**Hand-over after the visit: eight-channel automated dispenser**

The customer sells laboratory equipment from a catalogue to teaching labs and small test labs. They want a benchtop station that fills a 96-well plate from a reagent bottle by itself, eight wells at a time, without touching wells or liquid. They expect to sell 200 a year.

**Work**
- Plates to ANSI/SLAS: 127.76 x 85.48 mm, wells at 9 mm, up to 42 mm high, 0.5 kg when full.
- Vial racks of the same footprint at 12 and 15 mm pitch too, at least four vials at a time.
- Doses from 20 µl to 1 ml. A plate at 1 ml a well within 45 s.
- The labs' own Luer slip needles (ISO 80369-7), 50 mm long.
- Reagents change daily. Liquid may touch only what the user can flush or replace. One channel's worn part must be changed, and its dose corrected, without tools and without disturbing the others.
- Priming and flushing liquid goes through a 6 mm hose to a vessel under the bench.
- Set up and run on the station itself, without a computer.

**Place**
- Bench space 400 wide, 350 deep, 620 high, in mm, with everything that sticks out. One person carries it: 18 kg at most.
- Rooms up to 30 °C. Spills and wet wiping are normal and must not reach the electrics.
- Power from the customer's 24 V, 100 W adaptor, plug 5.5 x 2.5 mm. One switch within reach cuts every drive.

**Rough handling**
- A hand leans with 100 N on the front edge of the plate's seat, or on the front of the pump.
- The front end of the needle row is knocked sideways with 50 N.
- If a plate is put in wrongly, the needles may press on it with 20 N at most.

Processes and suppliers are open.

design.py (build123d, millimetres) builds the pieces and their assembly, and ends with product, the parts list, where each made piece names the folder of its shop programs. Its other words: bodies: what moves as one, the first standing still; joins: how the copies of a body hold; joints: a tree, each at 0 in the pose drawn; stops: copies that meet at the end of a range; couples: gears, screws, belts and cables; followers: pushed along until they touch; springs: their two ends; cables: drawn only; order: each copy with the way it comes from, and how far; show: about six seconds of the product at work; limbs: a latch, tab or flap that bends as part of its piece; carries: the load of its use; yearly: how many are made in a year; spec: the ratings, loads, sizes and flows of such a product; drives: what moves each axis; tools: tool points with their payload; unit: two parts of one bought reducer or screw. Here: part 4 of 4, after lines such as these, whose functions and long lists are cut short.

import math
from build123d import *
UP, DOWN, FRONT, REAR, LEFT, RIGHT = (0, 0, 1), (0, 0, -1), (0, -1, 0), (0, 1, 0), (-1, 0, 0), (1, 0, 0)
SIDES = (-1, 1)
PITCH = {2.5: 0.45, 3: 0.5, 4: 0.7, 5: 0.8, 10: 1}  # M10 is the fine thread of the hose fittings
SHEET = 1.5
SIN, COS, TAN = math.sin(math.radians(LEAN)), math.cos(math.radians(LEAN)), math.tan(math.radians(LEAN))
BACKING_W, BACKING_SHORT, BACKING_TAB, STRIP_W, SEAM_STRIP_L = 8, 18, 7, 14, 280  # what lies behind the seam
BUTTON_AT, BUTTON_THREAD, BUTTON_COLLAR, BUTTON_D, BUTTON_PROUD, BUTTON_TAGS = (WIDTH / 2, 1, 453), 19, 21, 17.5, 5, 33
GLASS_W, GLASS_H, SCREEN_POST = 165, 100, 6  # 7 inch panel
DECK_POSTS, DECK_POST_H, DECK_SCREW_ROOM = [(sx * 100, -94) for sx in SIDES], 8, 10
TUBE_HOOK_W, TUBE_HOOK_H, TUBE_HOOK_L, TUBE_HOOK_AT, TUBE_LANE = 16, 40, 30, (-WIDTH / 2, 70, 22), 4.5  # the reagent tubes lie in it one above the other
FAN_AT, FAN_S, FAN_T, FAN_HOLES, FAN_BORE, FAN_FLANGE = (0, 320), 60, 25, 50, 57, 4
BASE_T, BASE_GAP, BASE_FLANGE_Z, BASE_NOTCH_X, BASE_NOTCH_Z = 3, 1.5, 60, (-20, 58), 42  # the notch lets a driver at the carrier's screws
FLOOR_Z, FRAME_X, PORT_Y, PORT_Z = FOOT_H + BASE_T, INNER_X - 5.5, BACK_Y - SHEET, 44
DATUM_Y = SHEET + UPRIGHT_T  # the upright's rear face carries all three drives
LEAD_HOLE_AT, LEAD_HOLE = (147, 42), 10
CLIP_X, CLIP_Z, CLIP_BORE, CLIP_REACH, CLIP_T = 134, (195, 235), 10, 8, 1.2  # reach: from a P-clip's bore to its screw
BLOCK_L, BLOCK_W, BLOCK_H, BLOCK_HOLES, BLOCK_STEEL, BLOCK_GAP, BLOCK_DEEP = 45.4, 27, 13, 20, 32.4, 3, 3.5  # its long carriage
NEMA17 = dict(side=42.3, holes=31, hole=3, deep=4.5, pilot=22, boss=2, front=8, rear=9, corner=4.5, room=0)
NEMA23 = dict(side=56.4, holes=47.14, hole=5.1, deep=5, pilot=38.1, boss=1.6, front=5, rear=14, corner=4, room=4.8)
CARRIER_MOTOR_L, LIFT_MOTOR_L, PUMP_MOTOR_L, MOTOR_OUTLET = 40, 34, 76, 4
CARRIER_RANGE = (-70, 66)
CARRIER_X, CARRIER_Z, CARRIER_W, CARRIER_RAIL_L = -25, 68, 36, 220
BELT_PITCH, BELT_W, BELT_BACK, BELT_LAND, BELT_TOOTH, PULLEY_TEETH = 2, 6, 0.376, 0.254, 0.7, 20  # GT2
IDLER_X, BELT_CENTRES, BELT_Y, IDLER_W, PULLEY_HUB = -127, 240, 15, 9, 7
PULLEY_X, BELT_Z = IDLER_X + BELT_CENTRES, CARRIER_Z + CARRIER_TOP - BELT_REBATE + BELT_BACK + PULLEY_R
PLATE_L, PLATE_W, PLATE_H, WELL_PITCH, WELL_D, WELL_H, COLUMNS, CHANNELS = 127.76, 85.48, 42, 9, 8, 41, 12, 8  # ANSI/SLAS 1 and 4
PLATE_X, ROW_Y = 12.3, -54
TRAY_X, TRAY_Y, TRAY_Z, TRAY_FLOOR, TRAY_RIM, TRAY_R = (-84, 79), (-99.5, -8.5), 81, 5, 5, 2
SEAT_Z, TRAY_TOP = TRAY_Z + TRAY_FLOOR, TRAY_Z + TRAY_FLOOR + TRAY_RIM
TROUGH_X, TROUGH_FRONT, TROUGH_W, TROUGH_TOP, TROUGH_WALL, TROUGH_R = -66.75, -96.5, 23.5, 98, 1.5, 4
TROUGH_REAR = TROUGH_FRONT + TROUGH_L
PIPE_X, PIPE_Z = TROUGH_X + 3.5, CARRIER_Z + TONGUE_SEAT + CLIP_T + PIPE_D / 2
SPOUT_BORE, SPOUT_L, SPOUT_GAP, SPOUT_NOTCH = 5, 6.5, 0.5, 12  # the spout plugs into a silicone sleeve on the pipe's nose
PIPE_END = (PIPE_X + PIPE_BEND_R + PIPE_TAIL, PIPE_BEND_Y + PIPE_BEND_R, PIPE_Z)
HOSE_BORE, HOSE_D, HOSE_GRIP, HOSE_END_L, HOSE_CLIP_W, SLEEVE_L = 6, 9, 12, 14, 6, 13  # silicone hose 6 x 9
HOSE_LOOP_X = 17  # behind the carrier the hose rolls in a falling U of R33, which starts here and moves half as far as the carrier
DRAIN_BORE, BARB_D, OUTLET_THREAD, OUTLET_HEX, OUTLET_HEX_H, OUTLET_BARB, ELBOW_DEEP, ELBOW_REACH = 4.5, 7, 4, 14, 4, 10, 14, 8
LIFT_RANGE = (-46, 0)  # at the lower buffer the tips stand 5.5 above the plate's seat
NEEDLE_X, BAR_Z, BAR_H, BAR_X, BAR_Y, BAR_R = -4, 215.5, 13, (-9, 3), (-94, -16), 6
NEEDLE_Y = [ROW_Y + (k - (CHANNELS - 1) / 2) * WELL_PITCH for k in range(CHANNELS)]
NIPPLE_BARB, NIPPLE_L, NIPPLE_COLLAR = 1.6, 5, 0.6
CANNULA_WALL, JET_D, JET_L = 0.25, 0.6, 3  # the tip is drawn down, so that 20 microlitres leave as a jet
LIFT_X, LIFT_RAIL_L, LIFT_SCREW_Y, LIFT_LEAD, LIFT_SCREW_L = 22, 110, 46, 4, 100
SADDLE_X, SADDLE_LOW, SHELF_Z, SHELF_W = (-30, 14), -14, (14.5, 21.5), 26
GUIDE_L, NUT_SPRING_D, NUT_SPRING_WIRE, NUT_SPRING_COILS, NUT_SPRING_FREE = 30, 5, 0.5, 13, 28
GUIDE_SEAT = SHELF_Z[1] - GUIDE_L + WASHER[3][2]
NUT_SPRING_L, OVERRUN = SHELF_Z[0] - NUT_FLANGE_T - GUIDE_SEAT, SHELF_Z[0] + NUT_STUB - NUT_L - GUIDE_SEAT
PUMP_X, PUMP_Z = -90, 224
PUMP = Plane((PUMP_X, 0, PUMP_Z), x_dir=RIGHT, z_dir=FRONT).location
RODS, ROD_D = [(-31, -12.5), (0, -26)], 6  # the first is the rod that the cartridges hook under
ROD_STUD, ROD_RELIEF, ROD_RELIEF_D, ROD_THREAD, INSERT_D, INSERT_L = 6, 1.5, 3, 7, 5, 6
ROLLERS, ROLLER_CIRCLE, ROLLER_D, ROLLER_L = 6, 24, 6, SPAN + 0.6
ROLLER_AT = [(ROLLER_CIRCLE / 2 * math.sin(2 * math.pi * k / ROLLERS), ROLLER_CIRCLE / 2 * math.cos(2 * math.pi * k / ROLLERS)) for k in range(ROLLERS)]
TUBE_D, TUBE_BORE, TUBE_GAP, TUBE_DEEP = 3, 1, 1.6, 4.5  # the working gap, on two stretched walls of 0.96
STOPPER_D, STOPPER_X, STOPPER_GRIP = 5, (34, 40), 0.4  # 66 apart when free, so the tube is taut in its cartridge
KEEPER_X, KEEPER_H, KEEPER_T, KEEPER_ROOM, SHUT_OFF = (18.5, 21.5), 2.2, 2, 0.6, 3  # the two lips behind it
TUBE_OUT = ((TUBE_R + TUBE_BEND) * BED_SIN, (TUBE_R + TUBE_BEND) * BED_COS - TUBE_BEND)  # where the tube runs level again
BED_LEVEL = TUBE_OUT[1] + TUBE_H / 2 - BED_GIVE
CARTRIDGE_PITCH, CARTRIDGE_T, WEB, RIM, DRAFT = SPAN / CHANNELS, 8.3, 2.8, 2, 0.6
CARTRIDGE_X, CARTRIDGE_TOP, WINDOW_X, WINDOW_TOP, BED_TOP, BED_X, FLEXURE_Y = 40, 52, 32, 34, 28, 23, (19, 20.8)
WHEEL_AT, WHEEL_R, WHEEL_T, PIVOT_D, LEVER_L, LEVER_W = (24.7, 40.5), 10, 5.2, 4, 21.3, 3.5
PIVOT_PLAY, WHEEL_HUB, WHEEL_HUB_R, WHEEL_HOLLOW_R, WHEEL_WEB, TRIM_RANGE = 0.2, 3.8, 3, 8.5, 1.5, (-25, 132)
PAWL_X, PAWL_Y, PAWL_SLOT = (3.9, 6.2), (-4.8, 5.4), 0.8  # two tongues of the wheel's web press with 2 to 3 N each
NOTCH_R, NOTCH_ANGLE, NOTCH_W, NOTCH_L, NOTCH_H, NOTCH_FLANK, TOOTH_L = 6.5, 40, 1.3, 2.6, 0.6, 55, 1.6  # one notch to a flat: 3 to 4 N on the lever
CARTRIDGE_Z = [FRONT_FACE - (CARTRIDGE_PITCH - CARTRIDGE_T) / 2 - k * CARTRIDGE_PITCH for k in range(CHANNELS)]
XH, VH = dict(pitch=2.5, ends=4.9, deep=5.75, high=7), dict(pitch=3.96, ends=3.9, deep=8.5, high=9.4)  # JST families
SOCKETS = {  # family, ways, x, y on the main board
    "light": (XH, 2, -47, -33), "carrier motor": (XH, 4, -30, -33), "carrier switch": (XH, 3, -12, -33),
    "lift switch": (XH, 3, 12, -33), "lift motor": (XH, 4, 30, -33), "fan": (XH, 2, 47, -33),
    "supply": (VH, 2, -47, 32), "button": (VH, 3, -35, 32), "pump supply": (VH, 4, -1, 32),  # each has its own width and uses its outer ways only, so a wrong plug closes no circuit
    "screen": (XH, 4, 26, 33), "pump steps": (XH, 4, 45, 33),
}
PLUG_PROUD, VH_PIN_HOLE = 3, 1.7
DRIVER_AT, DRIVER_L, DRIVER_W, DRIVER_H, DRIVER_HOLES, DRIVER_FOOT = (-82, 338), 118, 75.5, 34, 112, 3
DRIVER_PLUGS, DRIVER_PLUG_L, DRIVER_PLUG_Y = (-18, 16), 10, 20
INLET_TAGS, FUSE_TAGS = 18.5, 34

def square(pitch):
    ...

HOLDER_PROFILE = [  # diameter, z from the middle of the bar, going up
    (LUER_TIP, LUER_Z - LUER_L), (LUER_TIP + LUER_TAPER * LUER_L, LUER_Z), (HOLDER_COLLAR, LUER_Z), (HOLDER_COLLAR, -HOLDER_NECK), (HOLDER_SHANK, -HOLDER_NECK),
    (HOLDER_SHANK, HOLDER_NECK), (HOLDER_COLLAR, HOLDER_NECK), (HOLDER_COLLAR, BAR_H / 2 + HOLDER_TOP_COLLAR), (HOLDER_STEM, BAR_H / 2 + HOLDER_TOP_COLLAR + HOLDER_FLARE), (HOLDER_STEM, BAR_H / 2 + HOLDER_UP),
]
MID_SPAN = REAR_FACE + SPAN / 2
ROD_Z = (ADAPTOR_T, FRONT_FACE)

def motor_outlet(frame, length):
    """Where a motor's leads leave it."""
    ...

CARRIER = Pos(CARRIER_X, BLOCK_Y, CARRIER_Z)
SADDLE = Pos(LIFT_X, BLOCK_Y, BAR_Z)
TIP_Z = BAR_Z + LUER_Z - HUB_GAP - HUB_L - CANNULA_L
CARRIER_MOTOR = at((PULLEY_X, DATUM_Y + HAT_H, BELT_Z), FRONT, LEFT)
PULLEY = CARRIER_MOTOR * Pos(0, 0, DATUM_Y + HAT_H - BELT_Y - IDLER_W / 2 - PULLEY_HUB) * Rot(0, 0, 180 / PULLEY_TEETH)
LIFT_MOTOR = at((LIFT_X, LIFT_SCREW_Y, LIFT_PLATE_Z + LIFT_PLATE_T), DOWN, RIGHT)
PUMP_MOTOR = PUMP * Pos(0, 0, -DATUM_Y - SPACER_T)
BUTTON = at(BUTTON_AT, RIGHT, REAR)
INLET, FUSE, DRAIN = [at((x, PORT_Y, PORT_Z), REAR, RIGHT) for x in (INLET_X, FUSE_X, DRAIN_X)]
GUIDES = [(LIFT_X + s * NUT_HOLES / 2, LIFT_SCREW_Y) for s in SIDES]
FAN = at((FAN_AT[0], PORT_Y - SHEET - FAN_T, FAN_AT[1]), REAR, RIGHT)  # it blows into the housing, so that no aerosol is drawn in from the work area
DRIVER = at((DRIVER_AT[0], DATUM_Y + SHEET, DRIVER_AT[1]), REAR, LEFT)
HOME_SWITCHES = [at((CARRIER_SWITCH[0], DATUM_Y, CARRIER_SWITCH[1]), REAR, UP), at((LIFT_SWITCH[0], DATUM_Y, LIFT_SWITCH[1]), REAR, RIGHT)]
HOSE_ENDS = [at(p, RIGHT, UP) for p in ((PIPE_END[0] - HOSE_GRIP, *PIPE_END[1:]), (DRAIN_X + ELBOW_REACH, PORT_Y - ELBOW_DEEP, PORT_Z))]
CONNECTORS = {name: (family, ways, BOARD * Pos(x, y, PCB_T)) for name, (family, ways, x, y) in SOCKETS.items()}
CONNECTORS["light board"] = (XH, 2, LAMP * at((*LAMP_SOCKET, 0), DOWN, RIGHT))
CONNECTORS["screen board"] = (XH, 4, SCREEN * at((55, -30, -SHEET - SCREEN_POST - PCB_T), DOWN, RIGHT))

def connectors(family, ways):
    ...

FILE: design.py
# ---------------------------------------------------------------- the product's lists

WHITE, BLUE, IVORY, SILVER, ZINC = "#f3f3f1 paint", "#2b4676 paint", "#e4e5da plastic", "aluminium", "zinc steel"
STEEL, ALLOY, STRONG_ALLOY, SHEET_ALLOY, ACETAL, STAINLESS = "steel DC01", "aluminium 6061-T6", "aluminium 7075-T6", "aluminium 5052-H32", "acetal (POM)", "stainless steel 303"
MADE = {
    "Right side": (STEEL, WHITE), "Left side": (STEEL, WHITE), "Screen panel": (STEEL, WHITE), "Roof": (STEEL, WHITE), "Front band": (STEEL, WHITE),
    "Shell foot": (STEEL, WHITE), "Tube hook": (STEEL, WHITE), "Cover strip": (STEEL, WHITE), "Bezel": ("acrylic", "#1f3a8a plastic"), "Diffuser": ("acrylic", "#30a8f0 plastic"),
    "Wall": (STEEL, BLUE), "Cheek": (STEEL, BLUE), "Deck rim": (STEEL, BLUE), "Brow": (STEEL, BLUE), "Brow cap": (STEEL, BLUE), "Rear cover": (SHEET_ALLOY, BLUE),
    "Slit strip": (ACETAL, "black plastic"), "Base plate": (STEEL, ZINC), "Upright": (ALLOY, "black anodised aluminium"), "Gusset": (ALLOY, SILVER),
    "Deck bracket": (STEEL, ZINC), "Light holder": (STEEL, ZINC), "Electronics panel": (SHEET_ALLOY, SILVER), "Motor bracket": (STEEL, ZINC), "Flag": (STEEL, ZINC),
    "Carrier bracket": (ALLOY, SILVER), "Belt clamp": (ALLOY, SILVER), "Tray": (ALLOY, SILVER), "Plate spring": ("stainless spring steel 301", "stainless steel"), "Trough": ("PP", "white plastic"),
    "Saddle": (ALLOY, SILVER), "Lift motor plate": (ALLOY, SILVER), "Needle arm": (STRONG_ALLOY, SILVER), "Needle bar": (STRONG_ALLOY, SILVER), "Clamp strip": (ALLOY, SILVER), "Needle holder": (ACETAL, IVORY),
    "Pump front plate": (ACETAL, IVORY), "Pump rear plate": (ACETAL, IVORY), "Pump adaptor": (ALLOY, SILVER), "Motor spacer": (ALLOY, SILVER), "Latch bar": (ALLOY, SILVER),
    "Coupling": (STAINLESS, "stainless steel"), "Rotor shaft": (STAINLESS, "stainless steel"), "Rotor disc": (STAINLESS, "stainless steel"), "Roller": (STAINLESS, "stainless steel"),
    "Tie rod": (STAINLESS, "stainless steel"), "Cartridge": (ACETAL, IVORY), "Trim wheel": (ACETAL, IVORY), "Main board": ("FR4", "green plastic"), "Light board": ("FR4", "green plastic"),
    "Right backing": (STEEL, BLUE), "Left backing": (STEEL, BLUE), "Drip hood": (STEEL, BLUE), "Seam strip": (STEEL, WHITE), "Drain pipe": ("stainless steel 316", "stainless steel"), "Nut spring": ("stainless steel 304", "stainless steel"),
    "Lift comb": (STEEL, ZINC),
}
STANDARD = {  # every socket screw on a motor, a slide or the pump head goes in with medium threadlocker
    "ISO4762 M3x6": ["Carrier motor screw"],
    "ISO4762 M3x8": ["Rail screw", "Switch screw", "Flag screw", "Carriage screw", "Clamp screw", "Lift motor screw"],
    "ISO4762 M3x12": ["Arm screw", "Rod screw", "Rear plate screw"], "ISO4762 M3x16": ["Buffer screw"], f"ISO4762 M3x{GUIDE_L}": ["Lead nut screw"],
    "ISO4762 M4x8": ["Driver screw"], "ISO4762 M4x12": ["Gusset screw", "Lift plate screw"], "ISO4762 M4x16": ["Adaptor screw", "Tray screw"],
    "ISO4762 M5x12": ["Foot screw"], "ISO4762 M5x16": ["Idler screw"], "ISO4762 M5x30": ["Pump motor screw"],
    "ISO7380 M2.5x5": ["Spring screw", "Side screw"], "ISO7380 M3x5": ["Bracket screw", "Hatch screw"], "ISO7380 M3x6": ["Cover screw", "Board screw"],
    "ISO7380 M4x8": ["Shell screw", "Deck screw", "Panel screw", "Clip screw"], "ISO7380 M4x10": ["Tension screw", "Pipe screw"], "ISO7380 M4x12": ["Base screw"],
    "ISO10642 M3x6": ["Lap screw"], "ISO4026 M3x5": ["Pulley screw"], "ISO4026 M3x10": ["Latch screw"], "ISO4026 M4x5": ["Coupling screw"],
    "ISO4032 M2.5": ["Screen nut"], "ISO4032 M4": ["Wall nut"], "ISO7089 M3": ["Spring washer"], "ISO7089 M4": ["Wall washer", "Tension washer"], "ISO7089 M5": ["Idler washer"],
    "ISO2338 2.5x16": ["Disc pin"], "ISO2338 3x10": ["Tray dowel"], "ISO2338 4x10": ["Upright dowel", "Adaptor dowel"],
    "CLINCH M2.5": ["Side nut"], "CLINCH M3": ["Cover nut"], "CLINCH M4": ["Shell nut", "Driver nut"], "CLINCH M5": ["Foot nut"], "STANDOFF M3x8": ["Standoff"], "INSERT M4x6": ["Rod insert"],
    "BEARING 6800": ["Bearing outer ring", "Bearing inner ring"], "ORING 36x1.5": ["Adaptor seal"],
}
WETTED = [  # what a splash or a split tube can reach is stainless, A2-70; the other socket screws are class 12.9
    "Rail screw", "Switch screw", "Flag screw", "Carriage screw", "Buffer screw", "Tray screw", "Tray dowel", "Spring screw", "Arm screw", "Lap screw",
    "Pipe screw", "Rod screw", "Rear plate screw", "Latch screw", "Adaptor dowel", "Disc pin",
]
CARRIER_GUIDE, LIFT_GUIDE = [f"profile rail and carriage miniature 12, stainless, long, {length} long, 3.72 kN" for length in (CARRIER_RAIL_L, LIFT_RAIL_L)]
CARRIER_DRIVE = "stepper motor 42HS40, NEMA 17, 0.42 N m, 1.2 A, with lead"
LIFT_DRIVE = "stepper motor 42HS34 with lead screw Tr8 x 4 x 100 and nut, 0.26 N m, 1 A"
PUMP_DRIVE = "stepper motor 57HS76, NEMA 23, 1.9 N m, 4 A, 1.7 mH, with lead"  # wound for speed: 21 V of back-EMF and about 1 N m at 600 rpm on 24 V; the head asks 0.3
IDLER_UNIT, FAN_UNIT = "idler pulley GT2 on stainless ball bearings, 20 teeth, 6 mm belt, bore 5", "fan with brushless motor, 60 x 60 x 25, 24 V 2 W, 38 m3/h"
SCREEN_UNIT, BUTTON_UNIT = "serial touch screen module 7 inch, 800 x 480, 5 V 2.5 W", "panel push button switch 19 mm, latching, raised, 24 V 5 A"
INLET_UNIT, FUSE_UNIT = "DC power inlet socket 5.5 x 2.5, M12, two tags, 24 V 5 A", "panel fuse holder M12 with fuse 5 x 20, T 5 A"
NEEDLE_UNIT, OUTLET_UNIT = "blunt dispensing needle 16 G x 50, tapered tip of 0.6 bore, Luer slip", "bulkhead elbow hose barb fitting M10 x 1, hose 6 mm"
ROLLER_UNIT = "flanged ball bearing MF95-ZZ, stainless, 5 x 9 x 3"


def bought(name, material, finish, grams, *threads, **words):
    return {"bought": name, "material": material, "finish": finish, "grams": grams, **({"threads": list(threads)} if threads else {}), **words}


def thread(male, d, start, end, centre=(0, 0), pitch=None):
    return {"male": male, "d": d, "pitch": pitch or PITCH[d], "from": [*centre, start], "to": [*centre, end]}


PIECES = {name: {"folder": name.lower().replace(" ", "_"), "material": material, "finish": finish} for name, (material, finish) in MADE.items()}
PIECES["Plate spring"]["flexible"] = True
PIECES["Tie rod"]["threads"] = [thread(True, 4, ROD_Z[1] + ROD_RELIEF, ROD_Z[1] + ROD_STUD), thread(False, 3, ROD_Z[0], ROD_Z[0] + ROD_THREAD)]
PIECES |= {name: {"bought": code} for code, names in STANDARD.items() for name in names}
PIECES["Side screw"]["finish"] = "blackened steel"
for name in WETTED:
    PIECES[name] |= {"material": "stainless steel 304", "finish": "stainless steel"}
CARRIAGE_THREADS = [thread(False, 3, BLOCK_H, BLOCK_H - BLOCK_DEEP, p) for p in square(BLOCK_HOLES)]
MOTOR_THREADS = [thread(False, 3, 0, -NEMA17["deep"], p) for p in square(NEMA17["holes"])]
PULLEY_THREADS = [{"male": False, "d": 3, "pitch": 0.5, "from": [2.5 * x, 2.5 * y, PULLEY_HUB / 2], "to": [8 * x, 8 * y, PULLEY_HUB / 2]} for x, y in ((1, 0), (0, 1))]
PIECES |= {
    "Foot": bought("rubber foot 27 x 20 with moulded-in washer, M5", "rubber", "#303032 rubber", 11),
    "Wall stud": bought("weld stud M4 x 16, ISO 13918 PT", "mild steel S235", "copper plated steel", 1.35, thread(True, 4, 2, 16)),
    "Deck post": bought("weld stud, tapped M4 x 8, ISO 13918 IT", "mild steel S235", "copper plated steel", 1.2, thread(False, 4, DECK_POST_H, 0.8)),
    "Screen post": bought("male-female hexagon standoff M2.5 x 6 + 6, 5 across flats", "brass", "brass", 1.15, thread(True, 2.5, -0.7, -SCREEN_POST), thread(False, 2.5, SCREEN_POST, 1.5)),
    "Screen screw": bought("countersunk socket screw M2.5 x 5, small head 4.5", "stainless steel 304", "stainless steel", 0.22, thread(True, 2.5, -1, -5)),
    "Fan screw": bought("self-tapping fan screw 5 x 10", "mild steel S235", ZINC, 1.7, thread(True, 5, 0, -10, pitch=-1.6)),
    "Thumb screw": bought("knurled thumb screw M3 x 8, low, head 12 x 2.5", STAINLESS, "stainless steel", 2.5, thread(True, 3, 0, -8)),
    "Cable clip": bought("nylon P-clip 10 mm, 10 wide, M4, black", "PA6", "black plastic", 0.85, flexible=True),
    "Carrier rail": bought(CARRIER_GUIDE, "stainless steel 420", "ground steel", 143),
    "Carrier carriage": bought(CARRIER_GUIDE, "stainless steel 420", "ground steel", 54, *CARRIAGE_THREADS),
    "Lift rail": bought(LIFT_GUIDE, "stainless steel 420", "ground steel", 72),
    "Lift carriage": bought(LIFT_GUIDE, "stainless steel 420", "ground steel", 54, *CARRIAGE_THREADS),
    "Buffer": bought("rubber buffer sleeve 8 x 10, bore 5", "rubber", "black rubber", 0.4),
    "Buffer core": bought("spacer sleeve 5 x 10, bore 3.2", STAINLESS, "stainless steel", 0.9),
    "Wheel retainer": bought("push-on retaining washer for 4 mm shaft, 11.5 x 1.3", "stainless spring steel 301", "stainless steel", 0.2, flexible=True),
    "Tube nipple": bought("straight barbed tube connector, tube bore 1 mm", "stainless steel 316", "stainless steel", 0.1),
    "Home switch": bought("slotted optical switch, gap 5, 5 V 20 mA, with lead", "PC", "black plastic", 2),
    "Belt": bought("timing belt round-tooth 2 mm, 6 wide, open, 520 long", "rubber", "black rubber", 3.8, flexible=True),
    "Pulley": bought("timing pulley GT2, 20 teeth, 6 mm belt, bore 5", "aluminium 6061", SILVER, 6, *PULLEY_THREADS),
    "Idler sleeve": bought(IDLER_UNIT, "stainless steel 420", "ground steel", 2),
    "Idler wheel": bought(IDLER_UNIT, "aluminium 6061", SILVER, 4),
    "Carrier motor caps": bought(CARRIER_DRIVE, "die-cast aluminium", SILVER, 53, *MOTOR_THREADS),
    "Carrier motor stator": bought(CARRIER_DRIVE, "laminated steel", "black paint", 223),
    "Carrier motor shaft": bought(CARRIER_DRIVE, STAINLESS, "ground steel", 4),
    "Lift motor caps": bought(LIFT_DRIVE, "die-cast aluminium", SILVER, 54, *MOTOR_THREADS),
    "Lift motor stator": bought(LIFT_DRIVE, "laminated steel", "black paint", 160),
    "Lead screw": bought(LIFT_DRIVE, "stainless steel 304", "rolled steel", 35),
    "Lead nut": bought(LIFT_DRIVE, "brass", "brass", 14),
    "Pump motor caps": bought(PUMP_DRIVE, "die-cast aluminium", SILVER, 106),
    "Pump motor stator": bought(PUMP_DRIVE, "laminated steel", "black paint", 935),
    "Pump motor shaft": bought(PUMP_DRIVE, STAINLESS, "ground steel", 9),
    "Roller outer ring": bought(ROLLER_UNIT, "stainless steel 420", "ground steel", 0.55),
    "Roller inner ring": bought(ROLLER_UNIT, "stainless steel 420", "ground steel", 0.25),
    "Pump tube": bought("silicone pump tube 1 x 3 with two stoppers, 66 apart", "silicone", "#d8dade plastic", 0.9, tube=TUBE_D),
    "Needle hub": bought(NEEDLE_UNIT, "PP", "#1c2f66 plastic", 0.25),
    "Cannula": bought(NEEDLE_UNIT, "stainless steel 304", "stainless steel", 0.45),
    "Well plate": bought("deep-well plate, 96 wells, ANSI/SLAS", "PP", "#f2f2f4 plastic", 90, prop=True),
    "Trough sleeve": bought("silicone hose 6 x 9, 13 long", "silicone", "#d8dade plastic", 0.5),
    "Pipe clip": bought("nylon P-clip 7 mm, 10 wide, M4, black", "PA6", "black plastic", 0.7, flexible=True),
    "Drain hose": bought("silicone hose 6 x 9, cut to length", "silicone", "#d8dade plastic", 0.6),  # the two ends of one hose, 210 long; its run between them is among the cables
    "Hose clip": bought("spring band hose clip 9 mm", "stainless spring steel 301", "stainless steel", 1, flexible=True),
    "Drain outlet": bought(OUTLET_UNIT, "PP", "white plastic", 2, thread(True, 10, OUTLET_THREAD, -BASE_T)),
    "Outlet nut": bought(OUTLET_UNIT, "PP", "white plastic", 0.2, thread(False, 10, 0, 3)),
    "Screen glass": bought(SCREEN_UNIT, "glass", "#cfe4f4 plastic", 190),
    "Screen board": bought(SCREEN_UNIT, "FR4", "green plastic", 70),
    "Button body": bought(BUTTON_UNIT, "aluminium", "#ececec paint", 12, thread(True, BUTTON_THREAD, 0, -15, pitch=1)),
    "Button cap": bought(BUTTON_UNIT, "PC", "white plastic", 1.5),
    "Button nut": bought(BUTTON_UNIT, "brass", "nickel", 3.4, thread(False, BUTTON_THREAD, 0, 3, pitch=1)),
    "Power inlet": bought(INLET_UNIT, "PA6-GF30", "black plastic", 2.6, thread(True, 12, 0, -14, pitch=1)),
    "Inlet nut": bought(INLET_UNIT, "brass", "nickel", 1.5, thread(False, 12, 0, 3, pitch=1)),
    "Fuse holder": bought(FUSE_UNIT, "bakelite", "black plastic", 6, thread(True, 12, 0, -12, pitch=1)),
    "Fuse nut": bought(FUSE_UNIT, "PA6", "black plastic", 0.3, thread(False, 12, 0, 3, pitch=1)),
    "Fan frame": bought(FAN_UNIT, "PBT-GF30", "black plastic", 38),
    "Fan rotor": bought(FAN_UNIT, "PBT-GF30", "dark grey plastic", 26),
    "Pump driver": bought("stepper driver module DM556, 20 to 50 V, 5.6 A, 6 W", "aluminium", "black paint", 230),
}
for code, rating in (("XH2", "3 A"), ("XH3", "3 A"), ("XH4", "3 A"), ("VH2", "10 A"), ("VH3", "10 A"), ("VH4", "10 A")):
    PIECES |= {f"{code} {half}": bought(f"keyed connector JST {code[:2]}, {code[2]} ways, {rating}", "PA6", "#f0eee4 plastic", 0.3) for half in ("socket", "plug")}


def copies(name, last=1, first=1):
    return [f"{name}-{k}" for k in range(first, last + 1)]


def one(*names):
    return [f"{name}-1" for name in names]


def connector(name, half):
    family, ways, _ = CONNECTORS[name]
    return f"{'XH' if family is XH else 'VH'}{ways} {half}-{connectors(family, ways).index(name) + 1}"


def spot(place, point=(0, 0, 0)):
    return [round(v, 2) for v in (place * Pos(point)).position]


def races(ring):
    """That ring of the bearings in the rear disc, and of those in the front one."""
    return copies(f"Roller {ring} ring", ROLLERS), copies(f"Roller {ring} ring", 2 * ROLLERS, ROLLERS + 1)


BODIES = {
    "frame": one("Base plate"),
    "carrier": one("Carrier carriage", "Carrier bracket", "Belt clamp", "Flag", "Tray", "Tray dowel", "Plate spring", "Trough", "Well plate", "Trough sleeve", "Drain pipe", "Drain hose", "Hose clip")
    + copies("Carriage screw", 4) + [c for name in ("Flag screw", "Clamp screw", "Tray screw", "Spring screw", "Pipe clip", "Pipe screw") for c in copies(name, 2)],
    "pulley": one("Carrier motor shaft", "Pulley") + copies("Pulley screw", 2),
    "idler": one("Idler wheel"),
    "needles": one("Lift carriage", "Saddle", "Needle arm", "Slit strip", "Needle bar", "Clamp strip", "Lift comb") + copies("Carriage screw", 8, 5) + copies("Flag screw", 4, 3)
    + [c for name in ("Lead nut screw", "Spring washer", "Nut spring", "Arm screw", "Lap screw", "Thumb screw") for c in copies(name, 2)] + [c for name in ("Needle holder", "Tube nipple", "Needle hub", "Cannula") for c in copies(name, CHANNELS)],
    "nut": one("Lead nut"),
    "lead screw": one("Lead screw"),
    "rotor": one("Pump motor shaft", "Coupling", "Rotor shaft") + copies("Coupling screw", 2) + copies("Rotor disc", 2) + copies("Disc pin", 2) + copies("Bearing inner ring", 2) + copies("Roller outer ring", 2 * ROLLERS),
    **{f"roller {k}": [f"Roller-{k}", *rings] for k, rings in enumerate(zip(*races("inner")), 1)},
    **{f"trim {k}": [f"Trim wheel-{k}"] for k in range(1, CHANNELS + 1)},
    "fan": one("Fan rotor"),
    "button": one("Button cap"),
}

SEAMS = [(a, b) for a in one("Right side", "Left side") for b in one("Screen panel", "Roof", "Front band")] + [one("Screen panel", "Roof"), one("Roof", "Cover strip")]

SEAMS += [("Left side-1", c) for c in copies("Shell foot", 2) + one("Tube hook")] + [("Right side-1", c) for c in copies("Shell foot", 4, 3)] + [*zip(copies("Seam strip", 2), one("Front band", "Screen panel"))]
SEAMS += [(a, b) for a in copies("Cheek", 2) for b in one("Wall", "Deck rim", "Brow", "Brow cap")] + [one("Wall", "Deck rim"), one("Wall", "Brow"), one("Brow", "Brow cap")]
SEAMS += [(c, "Wall-1") for c in copies("Wall stud", 4) + copies("Deck post", 2) + one("Drip hood")] + [*zip(one("Left backing", "Right backing"), copies("Cheek", 2))]
PRESSED = [*zip(copies("Shell nut", 4), copies("Shell foot", 4)), *zip(copies("Wheel retainer", CHANNELS), copies("Cartridge", CHANNELS))]
PRESSED += [pair for name in ("Needle hub", "Tube nipple") for pair in zip(copies(name, CHANNELS), copies("Needle holder", CHANNELS))]
PRESSED += [*zip(copies("Bearing outer ring", 2), one("Pump rear plate", "Pump front plate"))]
for host, guests in {
    "Base plate-1": copies("Foot nut", 4), "Upright-1": copies("Upright dowel", 2), "Left backing-1": copies("Side nut", 2), "Right backing-1": copies("Side nut", 4, 3),
    "Cover strip-1": copies("Cover nut", 4), "Tray-1": one("Tray dowel"), "Pump adaptor-1": copies("Adaptor dowel", 2),
    "Pump front plate-1": copies("Rod insert", 2),  # they are melted in, and hold by their knurls
    "Electronics panel-1": copies("Driver nut", 2) + copies("Standoff", 4), "Light holder-1": copies("Standoff", 6, 5),
    "Rotor shaft-1": copies("Rotor disc", 2) + copies("Disc pin", 2) + copies("Bearing inner ring", 2),
    **{f"Roller-{k}": rings for k, rings in enumerate(zip(*races("inner")), 1)},
    "Trough sleeve-1": one("Trough", "Drain pipe"), "Drain hose-1": one("Drain pipe"), "Drain hose-2": one("Drain outlet"),
}.items():
    PRESSED += [(guest, host) for guest in guests]
JOINS = [[*pair, "weld"] for pair in SEAMS] + [[*pair, "press"] for pair in PRESSED]
JOINS += [[*one("Bezel", "Screen panel"), "glue"], [*one("Diffuser", "Front band"), "glue"], *[[c, "Tray-1", "rests"] for c in one("Well plate", "Trough")]]
JOINS += [[*pair, "clamp"] for pair in (*zip(copies("Hose clip", 2), copies("Drain hose", 2)), *[(c, "Drain pipe-1") for c in copies("Pipe clip", 2)])]
JOINS += [[c, "Latch bar-1", "snap"] for c in copies("Cartridge", CHANNELS)]
JOINS += [[connector(name, "socket"), f"{name.capitalize() if name.endswith('board') else 'Main board'}-1", "solder"] for name in CONNECTORS]


def column(k):
    """The carrier's travel that brings this column of wells under the needles."""
    return round(NEEDLE_X - PLATE_X - (k - (COLUMNS + 1) / 2) * WELL_PITCH, 2)


JOINTS = [
    {"name": "carrier", "type": "slide", "on": "frame", "moves": "carrier", "at": spot(CARRIER), "axis": RIGHT, "range": CARRIER_RANGE},
    {"name": "pulley", "type": "hinge", "on": "frame", "moves": "pulley", "at": [PULLEY_X, BELT_Y, BELT_Z], "axis": FRONT},
    {"name": "idler", "type": "hinge", "on": "frame", "moves": "idler", "at": [IDLER_X, BELT_Y, BELT_Z], "axis": FRONT},
    {"name": "needles", "type": "slide", "on": "frame", "moves": "needles", "at": spot(SADDLE), "axis": UP, "range": LIFT_RANGE, "after": {"carrier": column(5)}},
    {"name": "overrun", "type": "slide", "on": "needles", "moves": "nut", "at": [LIFT_X, LIFT_SCREW_Y, BAR_Z + SHELF_Z[0]], "axis": DOWN, "range": [0, OVERRUN]},
    {"name": "lead screw", "type": "hinge", "on": "frame", "moves": "lead screw", "at": spot(LIFT_MOTOR), "axis": UP},
    {"name": "pump", "type": "hinge", "on": "frame", "moves": "rotor", "at": spot(PUMP, (0, 0, MID_SPAN)), "axis": REAR},
    *[{"name": f"roller {k}", "type": "hinge", "on": "rotor", "moves": f"roller {k}", "at": spot(PUMP, (*p, MID_SPAN)), "axis": REAR} for k, p in enumerate(ROLLER_AT, 1)],
    *[{"name": f"trim {k}", "type": "hinge", "on": "frame", "moves": f"trim {k}", "at": spot(PUMP, (*WHEEL_AT, z - WEB - RIM)), "axis": FRONT, "range": TRIM_RANGE, "holds_by": [f"Trim wheel-{k}", f"Cartridge-{k}"]}
      for k, z in enumerate(CARTRIDGE_Z, 1)],
    {"name": "fan", "type": "hinge", "on": "frame", "moves": "fan", "at": spot(FAN), "axis": REAR},
    {"name": "button", "type": "slide", "on": "frame", "moves": "button", "at": BUTTON_AT, "axis": LEFT, "range": [0, 2.5]},
]
FLEXURE_AT = (-(WINDOW_X + BED_X) / 2, sum(FLEXURE_Y) / 2)
BEDS = [{"name": f"bed {k}", "of": f"Cartridge-{k}", "box": [[FLEXURE_AT[0], BED_LEVEL - KEEPER_H - 1, -CARTRIDGE_T - 1], [WINDOW_X - 2, WINDOW_TOP - 2, 1]], "at": spot(PUMP, (*FLEXURE_AT, z - CARTRIDGE_T / 2)), "axis": REAR, "range": [-0.3, 1.1]}
        for k, z in enumerate(CARTRIDGE_Z, 1)]
PAWLS = [{"name": f"{side} pawl {k}", "of": f"Trim wheel-{k}", "axis": (-s, 0, 0), "range": [0, 3.2], "at": spot(PUMP * Pos(*WHEEL_AT, z - WEB), (s * sum(PAWL_X) / 2, s * PAWL_Y[0], -WHEEL_WEB / 2)),
          "box": [[*corner, level] for corner, level in zip(sorted([(s * (PAWL_X[0] - 0.1), s * PAWL_Y[0]), (s * (PAWL_X[1] + 0.04), s * (PAWL_Y[1] + 0.04))]), (-WHEEL_WEB - 0.2, NOTCH_H + 0.2))]}
         for k, z in enumerate(CARTRIDGE_Z, 1) for side, s in zip(("left", "right"), SIDES)]


def cable(d, finish, *points, bodies=None):
    """Each point takes its direction from its neighbours."""
    ways = [(Vector(b) - Vector(a)).normalized() for a, b in zip(points, points[1:])]
    tangents = [(a + b).normalized() for a, b in zip(ways[:1] + ways, ways + ways[-1:])]
    return {"d": d, "finish": finish, "through": [[body, list(p), [round(v, 3) for v in t]] for body, p, t in zip(bodies or ["frame"] * len(points), points, tangents)]}


def from_plug(name, pin=0):
    """Where a lead leaves its plug: -1 at the first way, 1 at the last."""
    family, ways, place = CONNECTORS[name]
    return [spot(place, (pin * (ways - 1) * family["pitch"] / 2, 0, family["high"] + PLUG_PROUD + rise)) for rise in (0, 8)]


def to_plug(name, pin=0):
    return from_plug(name, pin)[::-1]


def riser(k):
    """One of six ways up through both cable clips."""
    x, y = CLIP_X + 3 * math.cos(math.pi * k / 3), DATUM_Y + CLIP_T + CLIP_BORE / 2 + 3 * math.sin(math.pi * k / 3)
    return [(round(x + dx, 1), round(y + dy, 1), z) for dx, dy, z in ((3, 12, CLIP_Z[0] - 32), (0, 0, CLIP_Z[0] - 9), (0, 0, CLIP_Z[0] + 9), (0, 0, CLIP_Z[1] - 9), (0, 0, CLIP_Z[1] + 9), (0, 20, CLIP_Z[1] + 40))]


def to_driver(plug, x):
    return [spot(DRIVER, (DRIVER_PLUGS[plug] + x, -DRIVER_W / 2 - DRIVER_PLUG_L - drop, DRIVER_PLUG_Y)) for drop in (9, 0)]


def from_motor(place, frame, length):
    x, y, z = motor_outlet(frame, length)
    return [spot(place, (x, y - reach, z)) for reach in (0, 9)]


def from_tag(place, x, depth):
    return [spot(place, (x, 0, -depth - reach)) for reach in (0, 9)]


TUBE_Z = PUMP_Z + TUBE_OUT[1]
INLET_RUN = [(-136, TUBE_Z - 1), (-149, 220), (-162, 210), (-174, 191), (-179, 167), (-182, 132), (-183, 105)]
INLET_TURN = [(0, 28), (0, 20), (5.9, 5.9), (20, 0), (28, 0)]  # from falling to running back: y from the tube's own, z from its level in the hook
OUTLET_RUN = [(-42, TUBE_Z + 0.3), (-27, 237), (-19, 255), (-18, 280), (-11, 296), (1, 300.5), (12, 294), (14, 277), (3, 259)]
TUBE_FINISH, RED, BLACK, GREY = "#c9ccd2 plastic", "red plastic", "black plastic", "grey plastic"
TUBES = []
for lane, (z, needle_y) in enumerate(zip(CARTRIDGE_Z, NEEDLE_Y)):
    y, top = TUBE_DEEP - z, BAR_Z + HOLDER_PROFILE[-1][1] + NIPPLE_COLLAR
    out, level = TUBE_HOOK_AT[0] - TUBE_HOOK_W / 2, TUBE_HOOK_AT[2] + SHEET + 2 + lane * TUBE_LANE  # the front tube lies lowest, so that none cross
    back = [(out, y + run, level + rise) for run, rise in INLET_TURN] + [(out, end, level) for end in (50, 100, 148)]
    TUBES.append(cable(TUBE_D, TUBE_FINISH, (PUMP_X - STOPPER_X[1], y, TUBE_Z), *[(x, y, h) for x, h in INLET_RUN], *back))
    arch = [(x, y + (needle_y - y) * k / len(OUTLET_RUN), h) for k, (x, h) in enumerate(OUTLET_RUN)]
    TUBES.append(cable(TUBE_D, TUBE_FINISH, (PUMP_X + STOPPER_X[1], y, TUBE_Z), *arch, (NEEDLE_X, needle_y, top + 9), (NEEDLE_X, needle_y, top), bodies=["frame"] * 4 + ["needles"] * 8))
HOSE_HIGH, HOSE_LOW = [spot(end, (0, 0, HOSE_END_L)) for end in HOSE_ENDS]
HOSE_ACROSS = Vector(0, *HOSE_LOW[1:]) - Vector(0, *HOSE_HIGH[1:])
HOSE_CREST = Vector(HOSE_LOOP_X + HOSE_ACROSS.length / 2, *HOSE_HIGH[1:]) + HOSE_ACROSS / 2
TUBES.append({"d": HOSE_D, "finish": TUBE_FINISH, "through": [
    ["carrier", HOSE_HIGH, RIGHT], ["frame", spot(Pos(HOSE_CREST)), spot(Pos(HOSE_ACROSS.normalized()))], ["frame", [HOSE_LOOP_X, *HOSE_LOW[1:]], LEFT], ["frame", HOSE_LOW, LEFT]]})

# Rails: 24 V 4.2 A from the outside adaptor, by the inlet, the fuse, the side button, which so cuts all drives, and a MOSFET that blocks a reversed plug.
# The adaptor's own limit guards this trunk, whose leads and tracks bear 6 A; the T 5 A fuse is there for a stronger supply that is plugged in by mistake.
# 5 V 1 A from the main board's converter; 3.3 V 0.1 A from its regulator; both limit their own current.
#   pump motor, 4 A a phase: DM556 driver, four-core lead; the driver takes 24 V by "pump supply" and its pulses by "pump steps"
#   carrier motor, 1.2 A, and lift motor, 1 A: one A4988 module each on the main board, four-core leads
#   lift cut-out: a 12-bit counter on the main board takes the lift module's downward pulses, which are wired to 3200 a turn. Each edge of the comb and each upward command clears it;
#   at 3584 pulses, or 4.48 of travel, it latches the module off until the power is switched off. Each lead has a printed sleeve with its socket's name
#   two home switches, 5 V, of which the lift's also reads its comb: controller inputs, three-core leads; screen, 5 V 0.5 A: serial port, four-core lead
#   light board, 24 V 20 mA, and fan, 24 V 80 mA: two-core leads, each behind a resettable fuse of 0.2 A. The robot has no brakes, motor encoders or stop button.
CABLES = TUBES + [
    cable(1.8, RED, *from_tag(INLET, 0, INLET_TAGS), (116, 92, PORT_Z), (103, 86, PORT_Z), *from_tag(FUSE, 3, FUSE_TAGS)[::-1]),
    cable(1.8, RED, *from_tag(FUSE, -3, FUSE_TAGS), (100, 76, 48), (138, 66, 60), (147, 50, 115), *riser(1), (133, 56, 320), (131, 50, 360), *to_plug("supply", -1)),
    cable(1.8, BLACK, *from_tag(INLET, 4, INLET_TAGS), (141, 72, 60), (150, 54, 115), *riser(2), (128, 54, 320), (127, 50, 360), *to_plug("supply", 1)),
    *[cable(1.8, RED, *from_plug("button", s), (114 - 2 * s, 48, 385), (110, 28 + 4 * s, 430), (120, 4 + 4 * s, 451), *from_tag(BUTTON, 4 * s, BUTTON_TAGS)[::-1]) for s in SIDES],
    *[cable(1.8, colour, *from_plug("pump supply", s), (75 - 2 * s, 54, 362 + 2 * s), (0, 60, 325 + 2 * s), (-42 + 2 * s, 50, 280), *to_driver(0, -10 - 2.5 * s)) for s, colour in zip(SIDES, (RED, BLACK))],
    cable(3, GREY, *from_plug("pump steps"), (25, 54, 368), (-30, 68, 335), (-85, 58, 285), (-98, 43, 273), *to_driver(1, 0)),
    cable(4, BLACK, *from_motor(PUMP_MOTOR * Rot(0, 0, 180), NEMA23, PUMP_MOTOR_L), (-85, 82, 276), (-74, 48, 268), *to_driver(0, 5)),
    cable(3, BLACK, *from_motor(CARRIER_MOTOR, NEMA17, CARRIER_MOTOR_L), (122, 48, 153), *riser(3), (118, 46, 294), *to_plug("carrier motor")),
    cable(3, BLACK, *from_motor(LIFT_MOTOR, NEMA17, LIFT_MOTOR_L), (36, 90, 295), (50, 70, 303), *to_plug("lift motor")),
    cable(2.5, GREY, spot(HOME_SWITCHES[0], (-4.5, 3, 6)), spot(HOME_SWITCHES[0], (-4.5, 15, 6)), (120, 32, 36), (149, 42, 65), (149, 36, 125), *riser(4), (104, 50, 292), *to_plug("carrier switch")),
    cable(2.5, GREY, spot(HOME_SWITCHES[1], (4.5, -3, 6)), spot(HOME_SWITCHES[1], (4.5, -15, 6)), (65, 38, 275), (70, 46, 295), *to_plug("lift switch")),
    *[cable(1.3, colour, *from_plug("light board", s), (52, -98, 39 + s), (112, -100, 39 + s), (134, -84, 40 + s), (143, -45, 41 + s), *[(LEAD_HOLE_AT[0], y, LEAD_HOLE_AT[1] + s) for y in (-8, 16)], (153 + s, 30, 60), (154 + s, 30, 125),
            *riser(k), (133 - s, 45, 295), *to_plug("light", s)) for s, k, colour in zip(SIDES, (0, 5), (RED, BLACK))],
    *[cable(1.3, colour, spot(FAN, (s, FAN_S / 2, 2)), spot(FAN, (s, FAN_S / 2 + 10, 2)), (6 + s, 104, 272), (14 + s, 97, 292), (24 + s, 88, 310), (33 + s, 66, 311), *to_plug("fan", -s)) for s, colour in zip(SIDES, (RED, BLACK))],
    cable(3, GREY, *from_plug("screen"), (56, 47, 385), (55, 25, 420), (55, -22, 435), *to_plug("screen board")),
]


def put(names, way=None, travel=30, **words):
    return {"put": [names] if isinstance(names, str) else names, **({"from": list(way), "travel": travel} if way else {}), **words}


def group(name, *steps):
    return {"group": name, "steps": list(steps)}


FACE_OUT, FACE_IN = (0, -COS, SIN), (0, COS, -SIN)
MAIN_SOCKETS, IN_SHELL = [connector(name, "socket") for name in SOCKETS], ("fan", "screen", "button")
HOOK = spot(PUMP, (*RODS[0], MID_SPAN))
ORDER = [
    # the column is built on the bench, where a straight driver reaches all its screws: guides, buffers, switches and slides, then the lift drive
    group("lift drive", put(one("Lift motor caps", "Lift motor stator", "Lead screw", "Lead nut")), put("Lift motor plate-1", DOWN, 120), put(copies("Lift motor screw", 4), DOWN)),
    *[group(f"guide {k}", put(f"Lead nut screw-{k}"), put(f"Spring washer-{k}", UP, GUIDE_L + 5), put(f"Nut spring-{k}", UP, GUIDE_L + 5)) for k in (1, 2)],
    group("column", put("Upright-1"), put(copies("Upright dowel", 2), DOWN),
          put(one("Carrier rail", "Carrier carriage"), REAR), put(copies("Rail screw", 9, 7), REAR), put(copies("Rail screw", 6), REAR, aside={"Carrier carriage-1": [60, 0, 0]}),
          put(one("Lift rail", "Lift carriage"), REAR), put(copies("Rail screw", 11, 10), REAR), put(copies("Rail screw", 14, 12), REAR, aside={"Lift carriage-1": [0, 0, -55]}),
          put(copies("Buffer core", 4), REAR), put(copies("Buffer", 4), REAR), put(copies("Buffer screw", 4), REAR), put(copies("Home switch", 2), REAR), put(copies("Switch screw", 4), REAR),
          put(one("Carrier bracket", "Saddle"), REAR), put(copies("Carriage screw", 8), REAR), put(one("Flag", "Lift comb"), REAR), put(copies("Flag screw", 4), REAR),
          put("@lift drive", REAR, 60), put(copies("Lift plate screw", 2), FRONT), put(["@guide 1", "@guide 2"], DOWN, GUIDE_L + 5)),
    # frame
    put("Base plate-1"), put(copies("Foot nut", 4), UP), put(copies("Foot", 4), DOWN), put(copies("Foot screw", 4), DOWN),
    put("@column", UP), put(copies("Gusset", 2), UP, 300), put(copies("Base screw", 8), DOWN), put(copies("Gusset screw", 6), FRONT),
    # carrier drive
    put("Idler washer-1", REAR), put(one("Idler sleeve", "Idler wheel"), REAR), put("Idler screw-1", REAR),
    group("carrier drive", put(one("Carrier motor caps", "Carrier motor stator", "Carrier motor shaft")), put("Motor bracket-1", FRONT), put(copies("Carrier motor screw", 4), FRONT), put("Pulley-1", FRONT),
          put("Pulley screw-1", spot(Rot(PULLEY.orientation), RIGHT), 12), put("Pulley screw-2", spot(Rot(PULLEY.orientation), REAR), 8)),
    put("@carrier drive", REAR), put(copies("Tension washer", 4), REAR), put(copies("Tension screw", 4), REAR),
    put("Belt-1", in_place="threaded"), put("Belt clamp-1", REAR), put(copies("Clamp screw", 2), UP),
    # pump drive
    group("pump drive", put(one("Pump motor caps", "Pump motor stator", "Pump motor shaft")), put("Coupling-1", FRONT), put(copies("Coupling screw", 2), UP), put("Motor spacer-1", FRONT, 40)),
    put("@pump drive", REAR), put(copies("Pump motor screw", 4), REAR, 110),
    # ports
    put(one("Power inlet", "Fuse holder"), REAR, 45), put(one("Inlet nut", "Fuse nut"), path=[[0, -35, 0], [0, 0, 35], [0, 60, 0]]),
    put("Drain outlet-1", path=[[0, -20, 0], [0, 0, 35], [0, 60, 0]]), put("Outlet nut-1", REAR),
    # electrics
    group("panel", put("Electronics panel-1"), put(copies("Driver nut", 2) + copies("Standoff", 4), FRONT)), put("@panel", UP, 40), put(copies("Panel screw", 4), REAR),
    put("Pump driver-1", REAR), put(copies("Driver screw", 2), REAR, 50),
    group("main board", put("Main board-1"), put(MAIN_SOCKETS, REAR)), put("@main board", REAR), put(copies("Board screw", 4), REAR),
    group("light board", put("Light board-1"), put(connector("light board", "socket"), REAR)),
    group("light", put("Light holder-1"), put(copies("Standoff", 6, 5), REAR), put("@light board", FRONT), put(copies("Board screw", 6, 5), FRONT), put(connector("light board", "plug"), REAR)),
    put("Deck bracket-1", UP, 60), put(copies("Bracket screw", 3), UP), put("@light", DOWN, 45), put(copies("Hatch screw", 2), DOWN),
    put(copies("Cable clip", 2), REAR), put(copies("Clip screw", 2), REAR), put([connector(name, "plug") for name in SOCKETS if name not in IN_SHELL], REAR),
    # white shell
    *[group(f"shell foot {k}", put(f"Shell foot-{k}"), put(f"Shell nut-{k}", UP)) for k in range(1, 5)],
    group("cover strip", put("Cover strip-1"), put(copies("Cover nut", 4), FRONT)),
    group("screen", put(one("Screen glass", "Screen board")), put(connector("screen board", "socket"), FACE_IN), put(copies("Screen post", 4), FACE_OUT), put(copies("Screen nut", 4), FACE_IN), put(connector("screen board", "plug"), FACE_IN)),
    group("shell", put("Screen panel-1"), put("Seam strip-2", FACE_IN), put("Roof-1", FACE_IN), put("Right side-1", RIGHT), put("Left side-1", LEFT), put("Tube hook-1", LEFT), put("Front band-1", FRONT), put("Seam strip-1", REAR),
          put([f"@shell foot {k}" for k in range(1, 5)], DOWN), put("@cover strip", DOWN), put("@screen", FACE_IN, 20), put(copies("Screen screw", 4), FACE_OUT), put("Bezel-1", FACE_OUT),
          put(one("Button body", "Button cap"), RIGHT, 45), put("Button nut-1", LEFT, 40), put("Diffuser-1", REAR), put(one("Fan frame", "Fan rotor"), FRONT), put(copies("Fan screw", 4), REAR)),
    put("@shell", UP, 400), put([connector(name, "plug") for name in IN_SHELL], path=[[0, 50, 0], [0, 0, -40], [0, 90, 0]]),
    # blue liner: its backings draw the shell's sides into line, and only then is the shell screwed down
    *[group(f"{side.lower()} backing", put(f"{side} backing-1"), put(copies("Side nut", first + 1, first), way)) for side, first, way in (("Left", 1, RIGHT), ("Right", 3, LEFT))],
    group("liner", put("Wall-1"), put(copies("Wall stud", 4), REAR), put(copies("Deck post", 2), DOWN), put("Drip hood-1", FRONT), put("Cheek-1", LEFT), put("Cheek-2", RIGHT), put(one("Deck rim", "Brow"), FRONT), put("Brow cap-1", UP),
          put("@left backing", RIGHT), put("@right backing", LEFT)),
    put("Slit strip-1", FRONT), put("@liner", path=[[0, 0.5 - BACKING_SHORT, 0], [round(250 * v) for v in FACE_OUT]]), put(copies("Wall washer", 4), REAR), put(copies("Wall nut", 4), REAR), put(copies("Deck screw", 2), DOWN, 70),
    put(copies("Side screw", 2), LEFT), put(copies("Side screw", 4, 3), RIGHT), put(copies("Shell screw", 4), DOWN),
    # drain
    group("drain pipe", put("Drain pipe-1"), put(copies("Pipe clip", 2), in_place="opened")), put("@drain pipe", REAR, 60), put(copies("Pipe screw", 2), UP), put("Trough sleeve-1", FRONT),
    *[group(f"hose end {k}", put(f"Drain hose-{k}"), put(f"Hose clip-{k}", LEFT)) for k in (1, 2)], put(["@hose end 1", "@hose end 2"], path=[[20, 0, 0], [0, 0, 35], [0, 80, 0]]),
    # tray and needle bar
    group("tray", put("Tray-1"), put(one("Tray dowel", "Plate spring"), REAR), put(copies("Spring screw", 2), REAR)), put("@tray", FRONT, 90), put(copies("Tray screw", 2), UP),
    *[group(f"needle {k}", put(f"Needle holder-{k}"), put(f"Tube nipple-{k}", UP), put([f"Needle hub-{k}", f"Cannula-{k}"], DOWN)) for k in range(1, CHANNELS + 1)],
    group("needle bar", put("Needle arm-1"), put("Needle bar-1", LEFT), put(copies("Lap screw", 2), LEFT), put([f"@needle {k}" for k in range(1, CHANNELS + 1)], LEFT), put("Clamp strip-1", LEFT), put(copies("Thumb screw", 2), LEFT)),
    put("@needle bar", FRONT, 60), put(copies("Arm screw", 2), REAR),
    # pump head
    # both discs are pressed on first; each roller then slides in through its seats, and its bearings are pressed by their inner rings against the roller's bare far end
    *[group(f"roller {k}", put(f"Roller-{k}"), put([f"Roller inner ring-{k}", f"Roller outer ring-{k}"], REAR)) for k in range(1, ROLLERS + 1)],
    group("rotor", put("Rotor shaft-1"), put(copies("Disc pin", 2), RIGHT), put("Rotor disc-1", REAR), put("Rotor disc-2", FRONT), *[put(f"@roller {k}", REAR, 110) for k in range(1, ROLLERS + 1)],
          *[put([f"Roller inner ring-{k}", f"Roller outer ring-{k}"], FRONT) for k in range(ROLLERS + 1, 2 * ROLLERS + 1)],
          put(one("Bearing inner ring", "Bearing outer ring"), REAR), put(["Bearing inner ring-2", "Bearing outer ring-2"], FRONT)),
    group("adaptor", put("Pump adaptor-1"), put(copies("Adaptor dowel", 2), FRONT), put("Adaptor seal-1", REAR), put("Pump rear plate-1", FRONT), put(copies("Rear plate screw", 2), FRONT)),
    group("pump head", put("Pump front plate-1"), put(copies("Rod insert", 2), REAR), put(copies("Tie rod", 2) + one("Latch bar"), REAR), put("@rotor", REAR),
          put("@adaptor", REAR, 40), put(copies("Rod screw", 2), REAR), put(copies("Latch screw", 2), RIGHT)),
    put("@pump head", FRONT, 60), put(copies("Adaptor screw", 4), REAR),
    *[group(f"cartridge {k}", put(f"Cartridge-{k}"), put(f"Trim wheel-{k}", REAR), put(f"Wheel retainer-{k}", REAR), put(f"Pump tube-{k}", in_place="threaded")) for k in range(1, CHANNELS + 1)],
    *[put(f"@cartridge {k}", turn={"at": HOOK, "axis": FRONT, "angle": 90}, path=[[0, 0, 14], [-90, 0, 0]]) for k in range(1, CHANNELS + 1)],
    # labware and rear cover
    put("Trough-1", turn={"at": [PIPE_X, TROUGH_REAR + SPOUT_L / 2, PIPE_Z], "axis": LEFT, "angle": 5}, path=[[0, -10, 1], [0, 0, 10], [0, -140, 0]]), put("Well plate-1", path=[[0, 0, 7], [0, -140, 0]]),
    put("Rear cover-1", REAR, 50), put(copies("Cover screw", 8), REAR),
]

product = {
    "name": "Automated micro liquid dispensing station",
    "yearly": 200,
    "pieces": PIECES,
    "bodies": BODIES,
    "joins": JOINS,
    "joints": JOINTS,
    "stops": [{"joint": joint, "at": end, "between": [carriage, buffer]} for joint, ends, carriage, buffers in (
        ("carrier", CARRIER_RANGE, "Carrier carriage-1", copies("Buffer", 2)), ("needles", LIFT_RANGE, "Lift carriage-1", copies("Buffer", 4, 3))) for end, buffer in zip(ends, buffers)]
    + [{"joint": "overrun", "at": end, "between": one("Lead nut", other)} for end, other in ((0, "Saddle"), (OVERRUN, "Spring washer"))]
    + [{"joint": f"trim {k}", "at": end, "between": [f"Trim wheel-{k}", f"Cartridge-{k}"]} for k in range(1, CHANNELS + 1) for end in TRIM_RANGE],
    "limbs": BEDS + PAWLS,
    "followers": [{"joint": f"bed {k}", "between": [f"Cartridge-{k}", f"Trim wheel-{k}"], "toward": -1} for k in range(1, CHANNELS + 1)]
    + [{"joint": pawl["name"], "between": [pawl["of"], pawl["of"].replace("Trim wheel", "Cartridge")], "toward": -1} for pawl in PAWLS],
    "springs": [{"copy": f"Nut spring-{k}", "from": ["needles", [*p, BAR_Z + GUIDE_SEAT]], "to": ["nut", [*p, BAR_Z + GUIDE_SEAT + NUT_SPRING_L]]} for k, p in enumerate(GUIDES, 1)],
    "couples": [
        {"follows": "pulley", "drive": "carrier", "ratio": 360 / (PULLEY_TEETH * BELT_PITCH), "between": one("Pulley", "Belt clamp"), "belt": "Belt-1"},
        {"follows": "idler", "drive": "pulley", "between": one("Idler wheel", "Pulley"), "belt": "Belt-1"},
        {"follows": "lead screw", "drive": "needles", "ratio": -360 / LIFT_LEAD, "between": one("Lead screw", "Lead nut"), "unit": True},
    ],
    "drives": [
        {"joint": "carrier", "by": one("Carrier motor stator", "Carrier motor shaft"), "rated": 26, "peak": 66, "speed": 50},
        {"joint": "needles", "by": one("Lift motor stator", "Lead screw"), "rated": 50, "peak": 100, "speed": 50},
        {"joint": "pump", "by": one("Pump motor stator", "Pump motor shaft"), "rated": 0.95, "peak": 1.9, "speed": 3600},
        {"joint": "fan", "by": one("Fan frame", "Fan rotor"), "rated": 0.002, "peak": 0.004, "speed": 27000},
    ],
    "tools": [{"on": "Tray-1", "at": [PLATE_X, ROW_Y, SEAT_Z], "payload_kg": 0.5}, {"on": "Needle bar-1", "at": [NEEDLE_X, ROW_Y, TIP_Z], "payload_kg": 0.05}],
    "cables": CABLES,
    "order": ORDER,
    "show": [
        {"move": {"carrier": NEEDLE_X - TROUGH_X}, "seconds": 1.3},
        {"move": {"needles": -42}, "seconds": 0.9},
        {"move": {"pump": 720, "fan": 1440}, "seconds": 0.5, "steady": True},
        {"move": {"needles": 0}, "seconds": 0.9},
        *[step for turns, k in enumerate((1, 2, COLUMNS), 3) for step in (
            {"move": {"carrier": column(k)}, "seconds": {1: 0.6, 2: 0.2, COLUMNS: 1.8}[k]},
            {"move": {"needles": -15}, "seconds": 0.3},
            {"move": {"pump": 360 * turns}, "seconds": 0.3, "steady": True},
            {"move": {"needles": 0}, "seconds": 0.3},
        )],
    ],
    "carries": [{"on": ["Tray-1"], "newtons": 5}],
    "spec": {
        "size": [371, 280, 550], "volts": 24, "watts": 100,
        "grams": 15000,
        "loads": [  # a hand that leans on the tray or the pump head, or knocks the needle bar aside
            {"on": "Tray-1", "newtons": 100, "way": DOWN, "at": [CARRIER_X, TRAY_Y[0], SEAT_Z]},
            {"on": "Pump front plate-1", "newtons": 100, "way": DOWN},
            {"on": "Needle bar-1", "newtons": 50, "way": RIGHT, "at": [BAR_X[0], BAR_Y[0] + 2, BAR_Z]},
        ],
        "flows": [
            {"of": "water", "bar": 1, "in": [NEEDLE_X, NEEDLE_Y[0], BAR_Z + HOLDER_PROFILE[-1][1] - 1], "out": [NEEDLE_X, NEEDLE_Y[0], TIP_Z + JET_L], "bore": TUBE_BORE},  # one of the eight, from its nipple to where the tip narrows
            {"of": "water", "bar": 0.001, "in": [PIPE_X, TROUGH_REAR, PIPE_Z], "out": [PIPE_END[0] - 1, *PIPE_END[1:]], "bore": SPOUT_BORE},  # from the trough to the hose
            {"of": "water", "bar": 0.005, "in": spot(HOSE_ENDS[1], (0, 0, HOSE_GRIP - 1)), "out": spot(DRAIN, (0, 0, OUTLET_THREAD + OUTLET_BARB - 1)), "bore": DRAIN_BORE},  # from the hose to the outside
        ],
    },
}
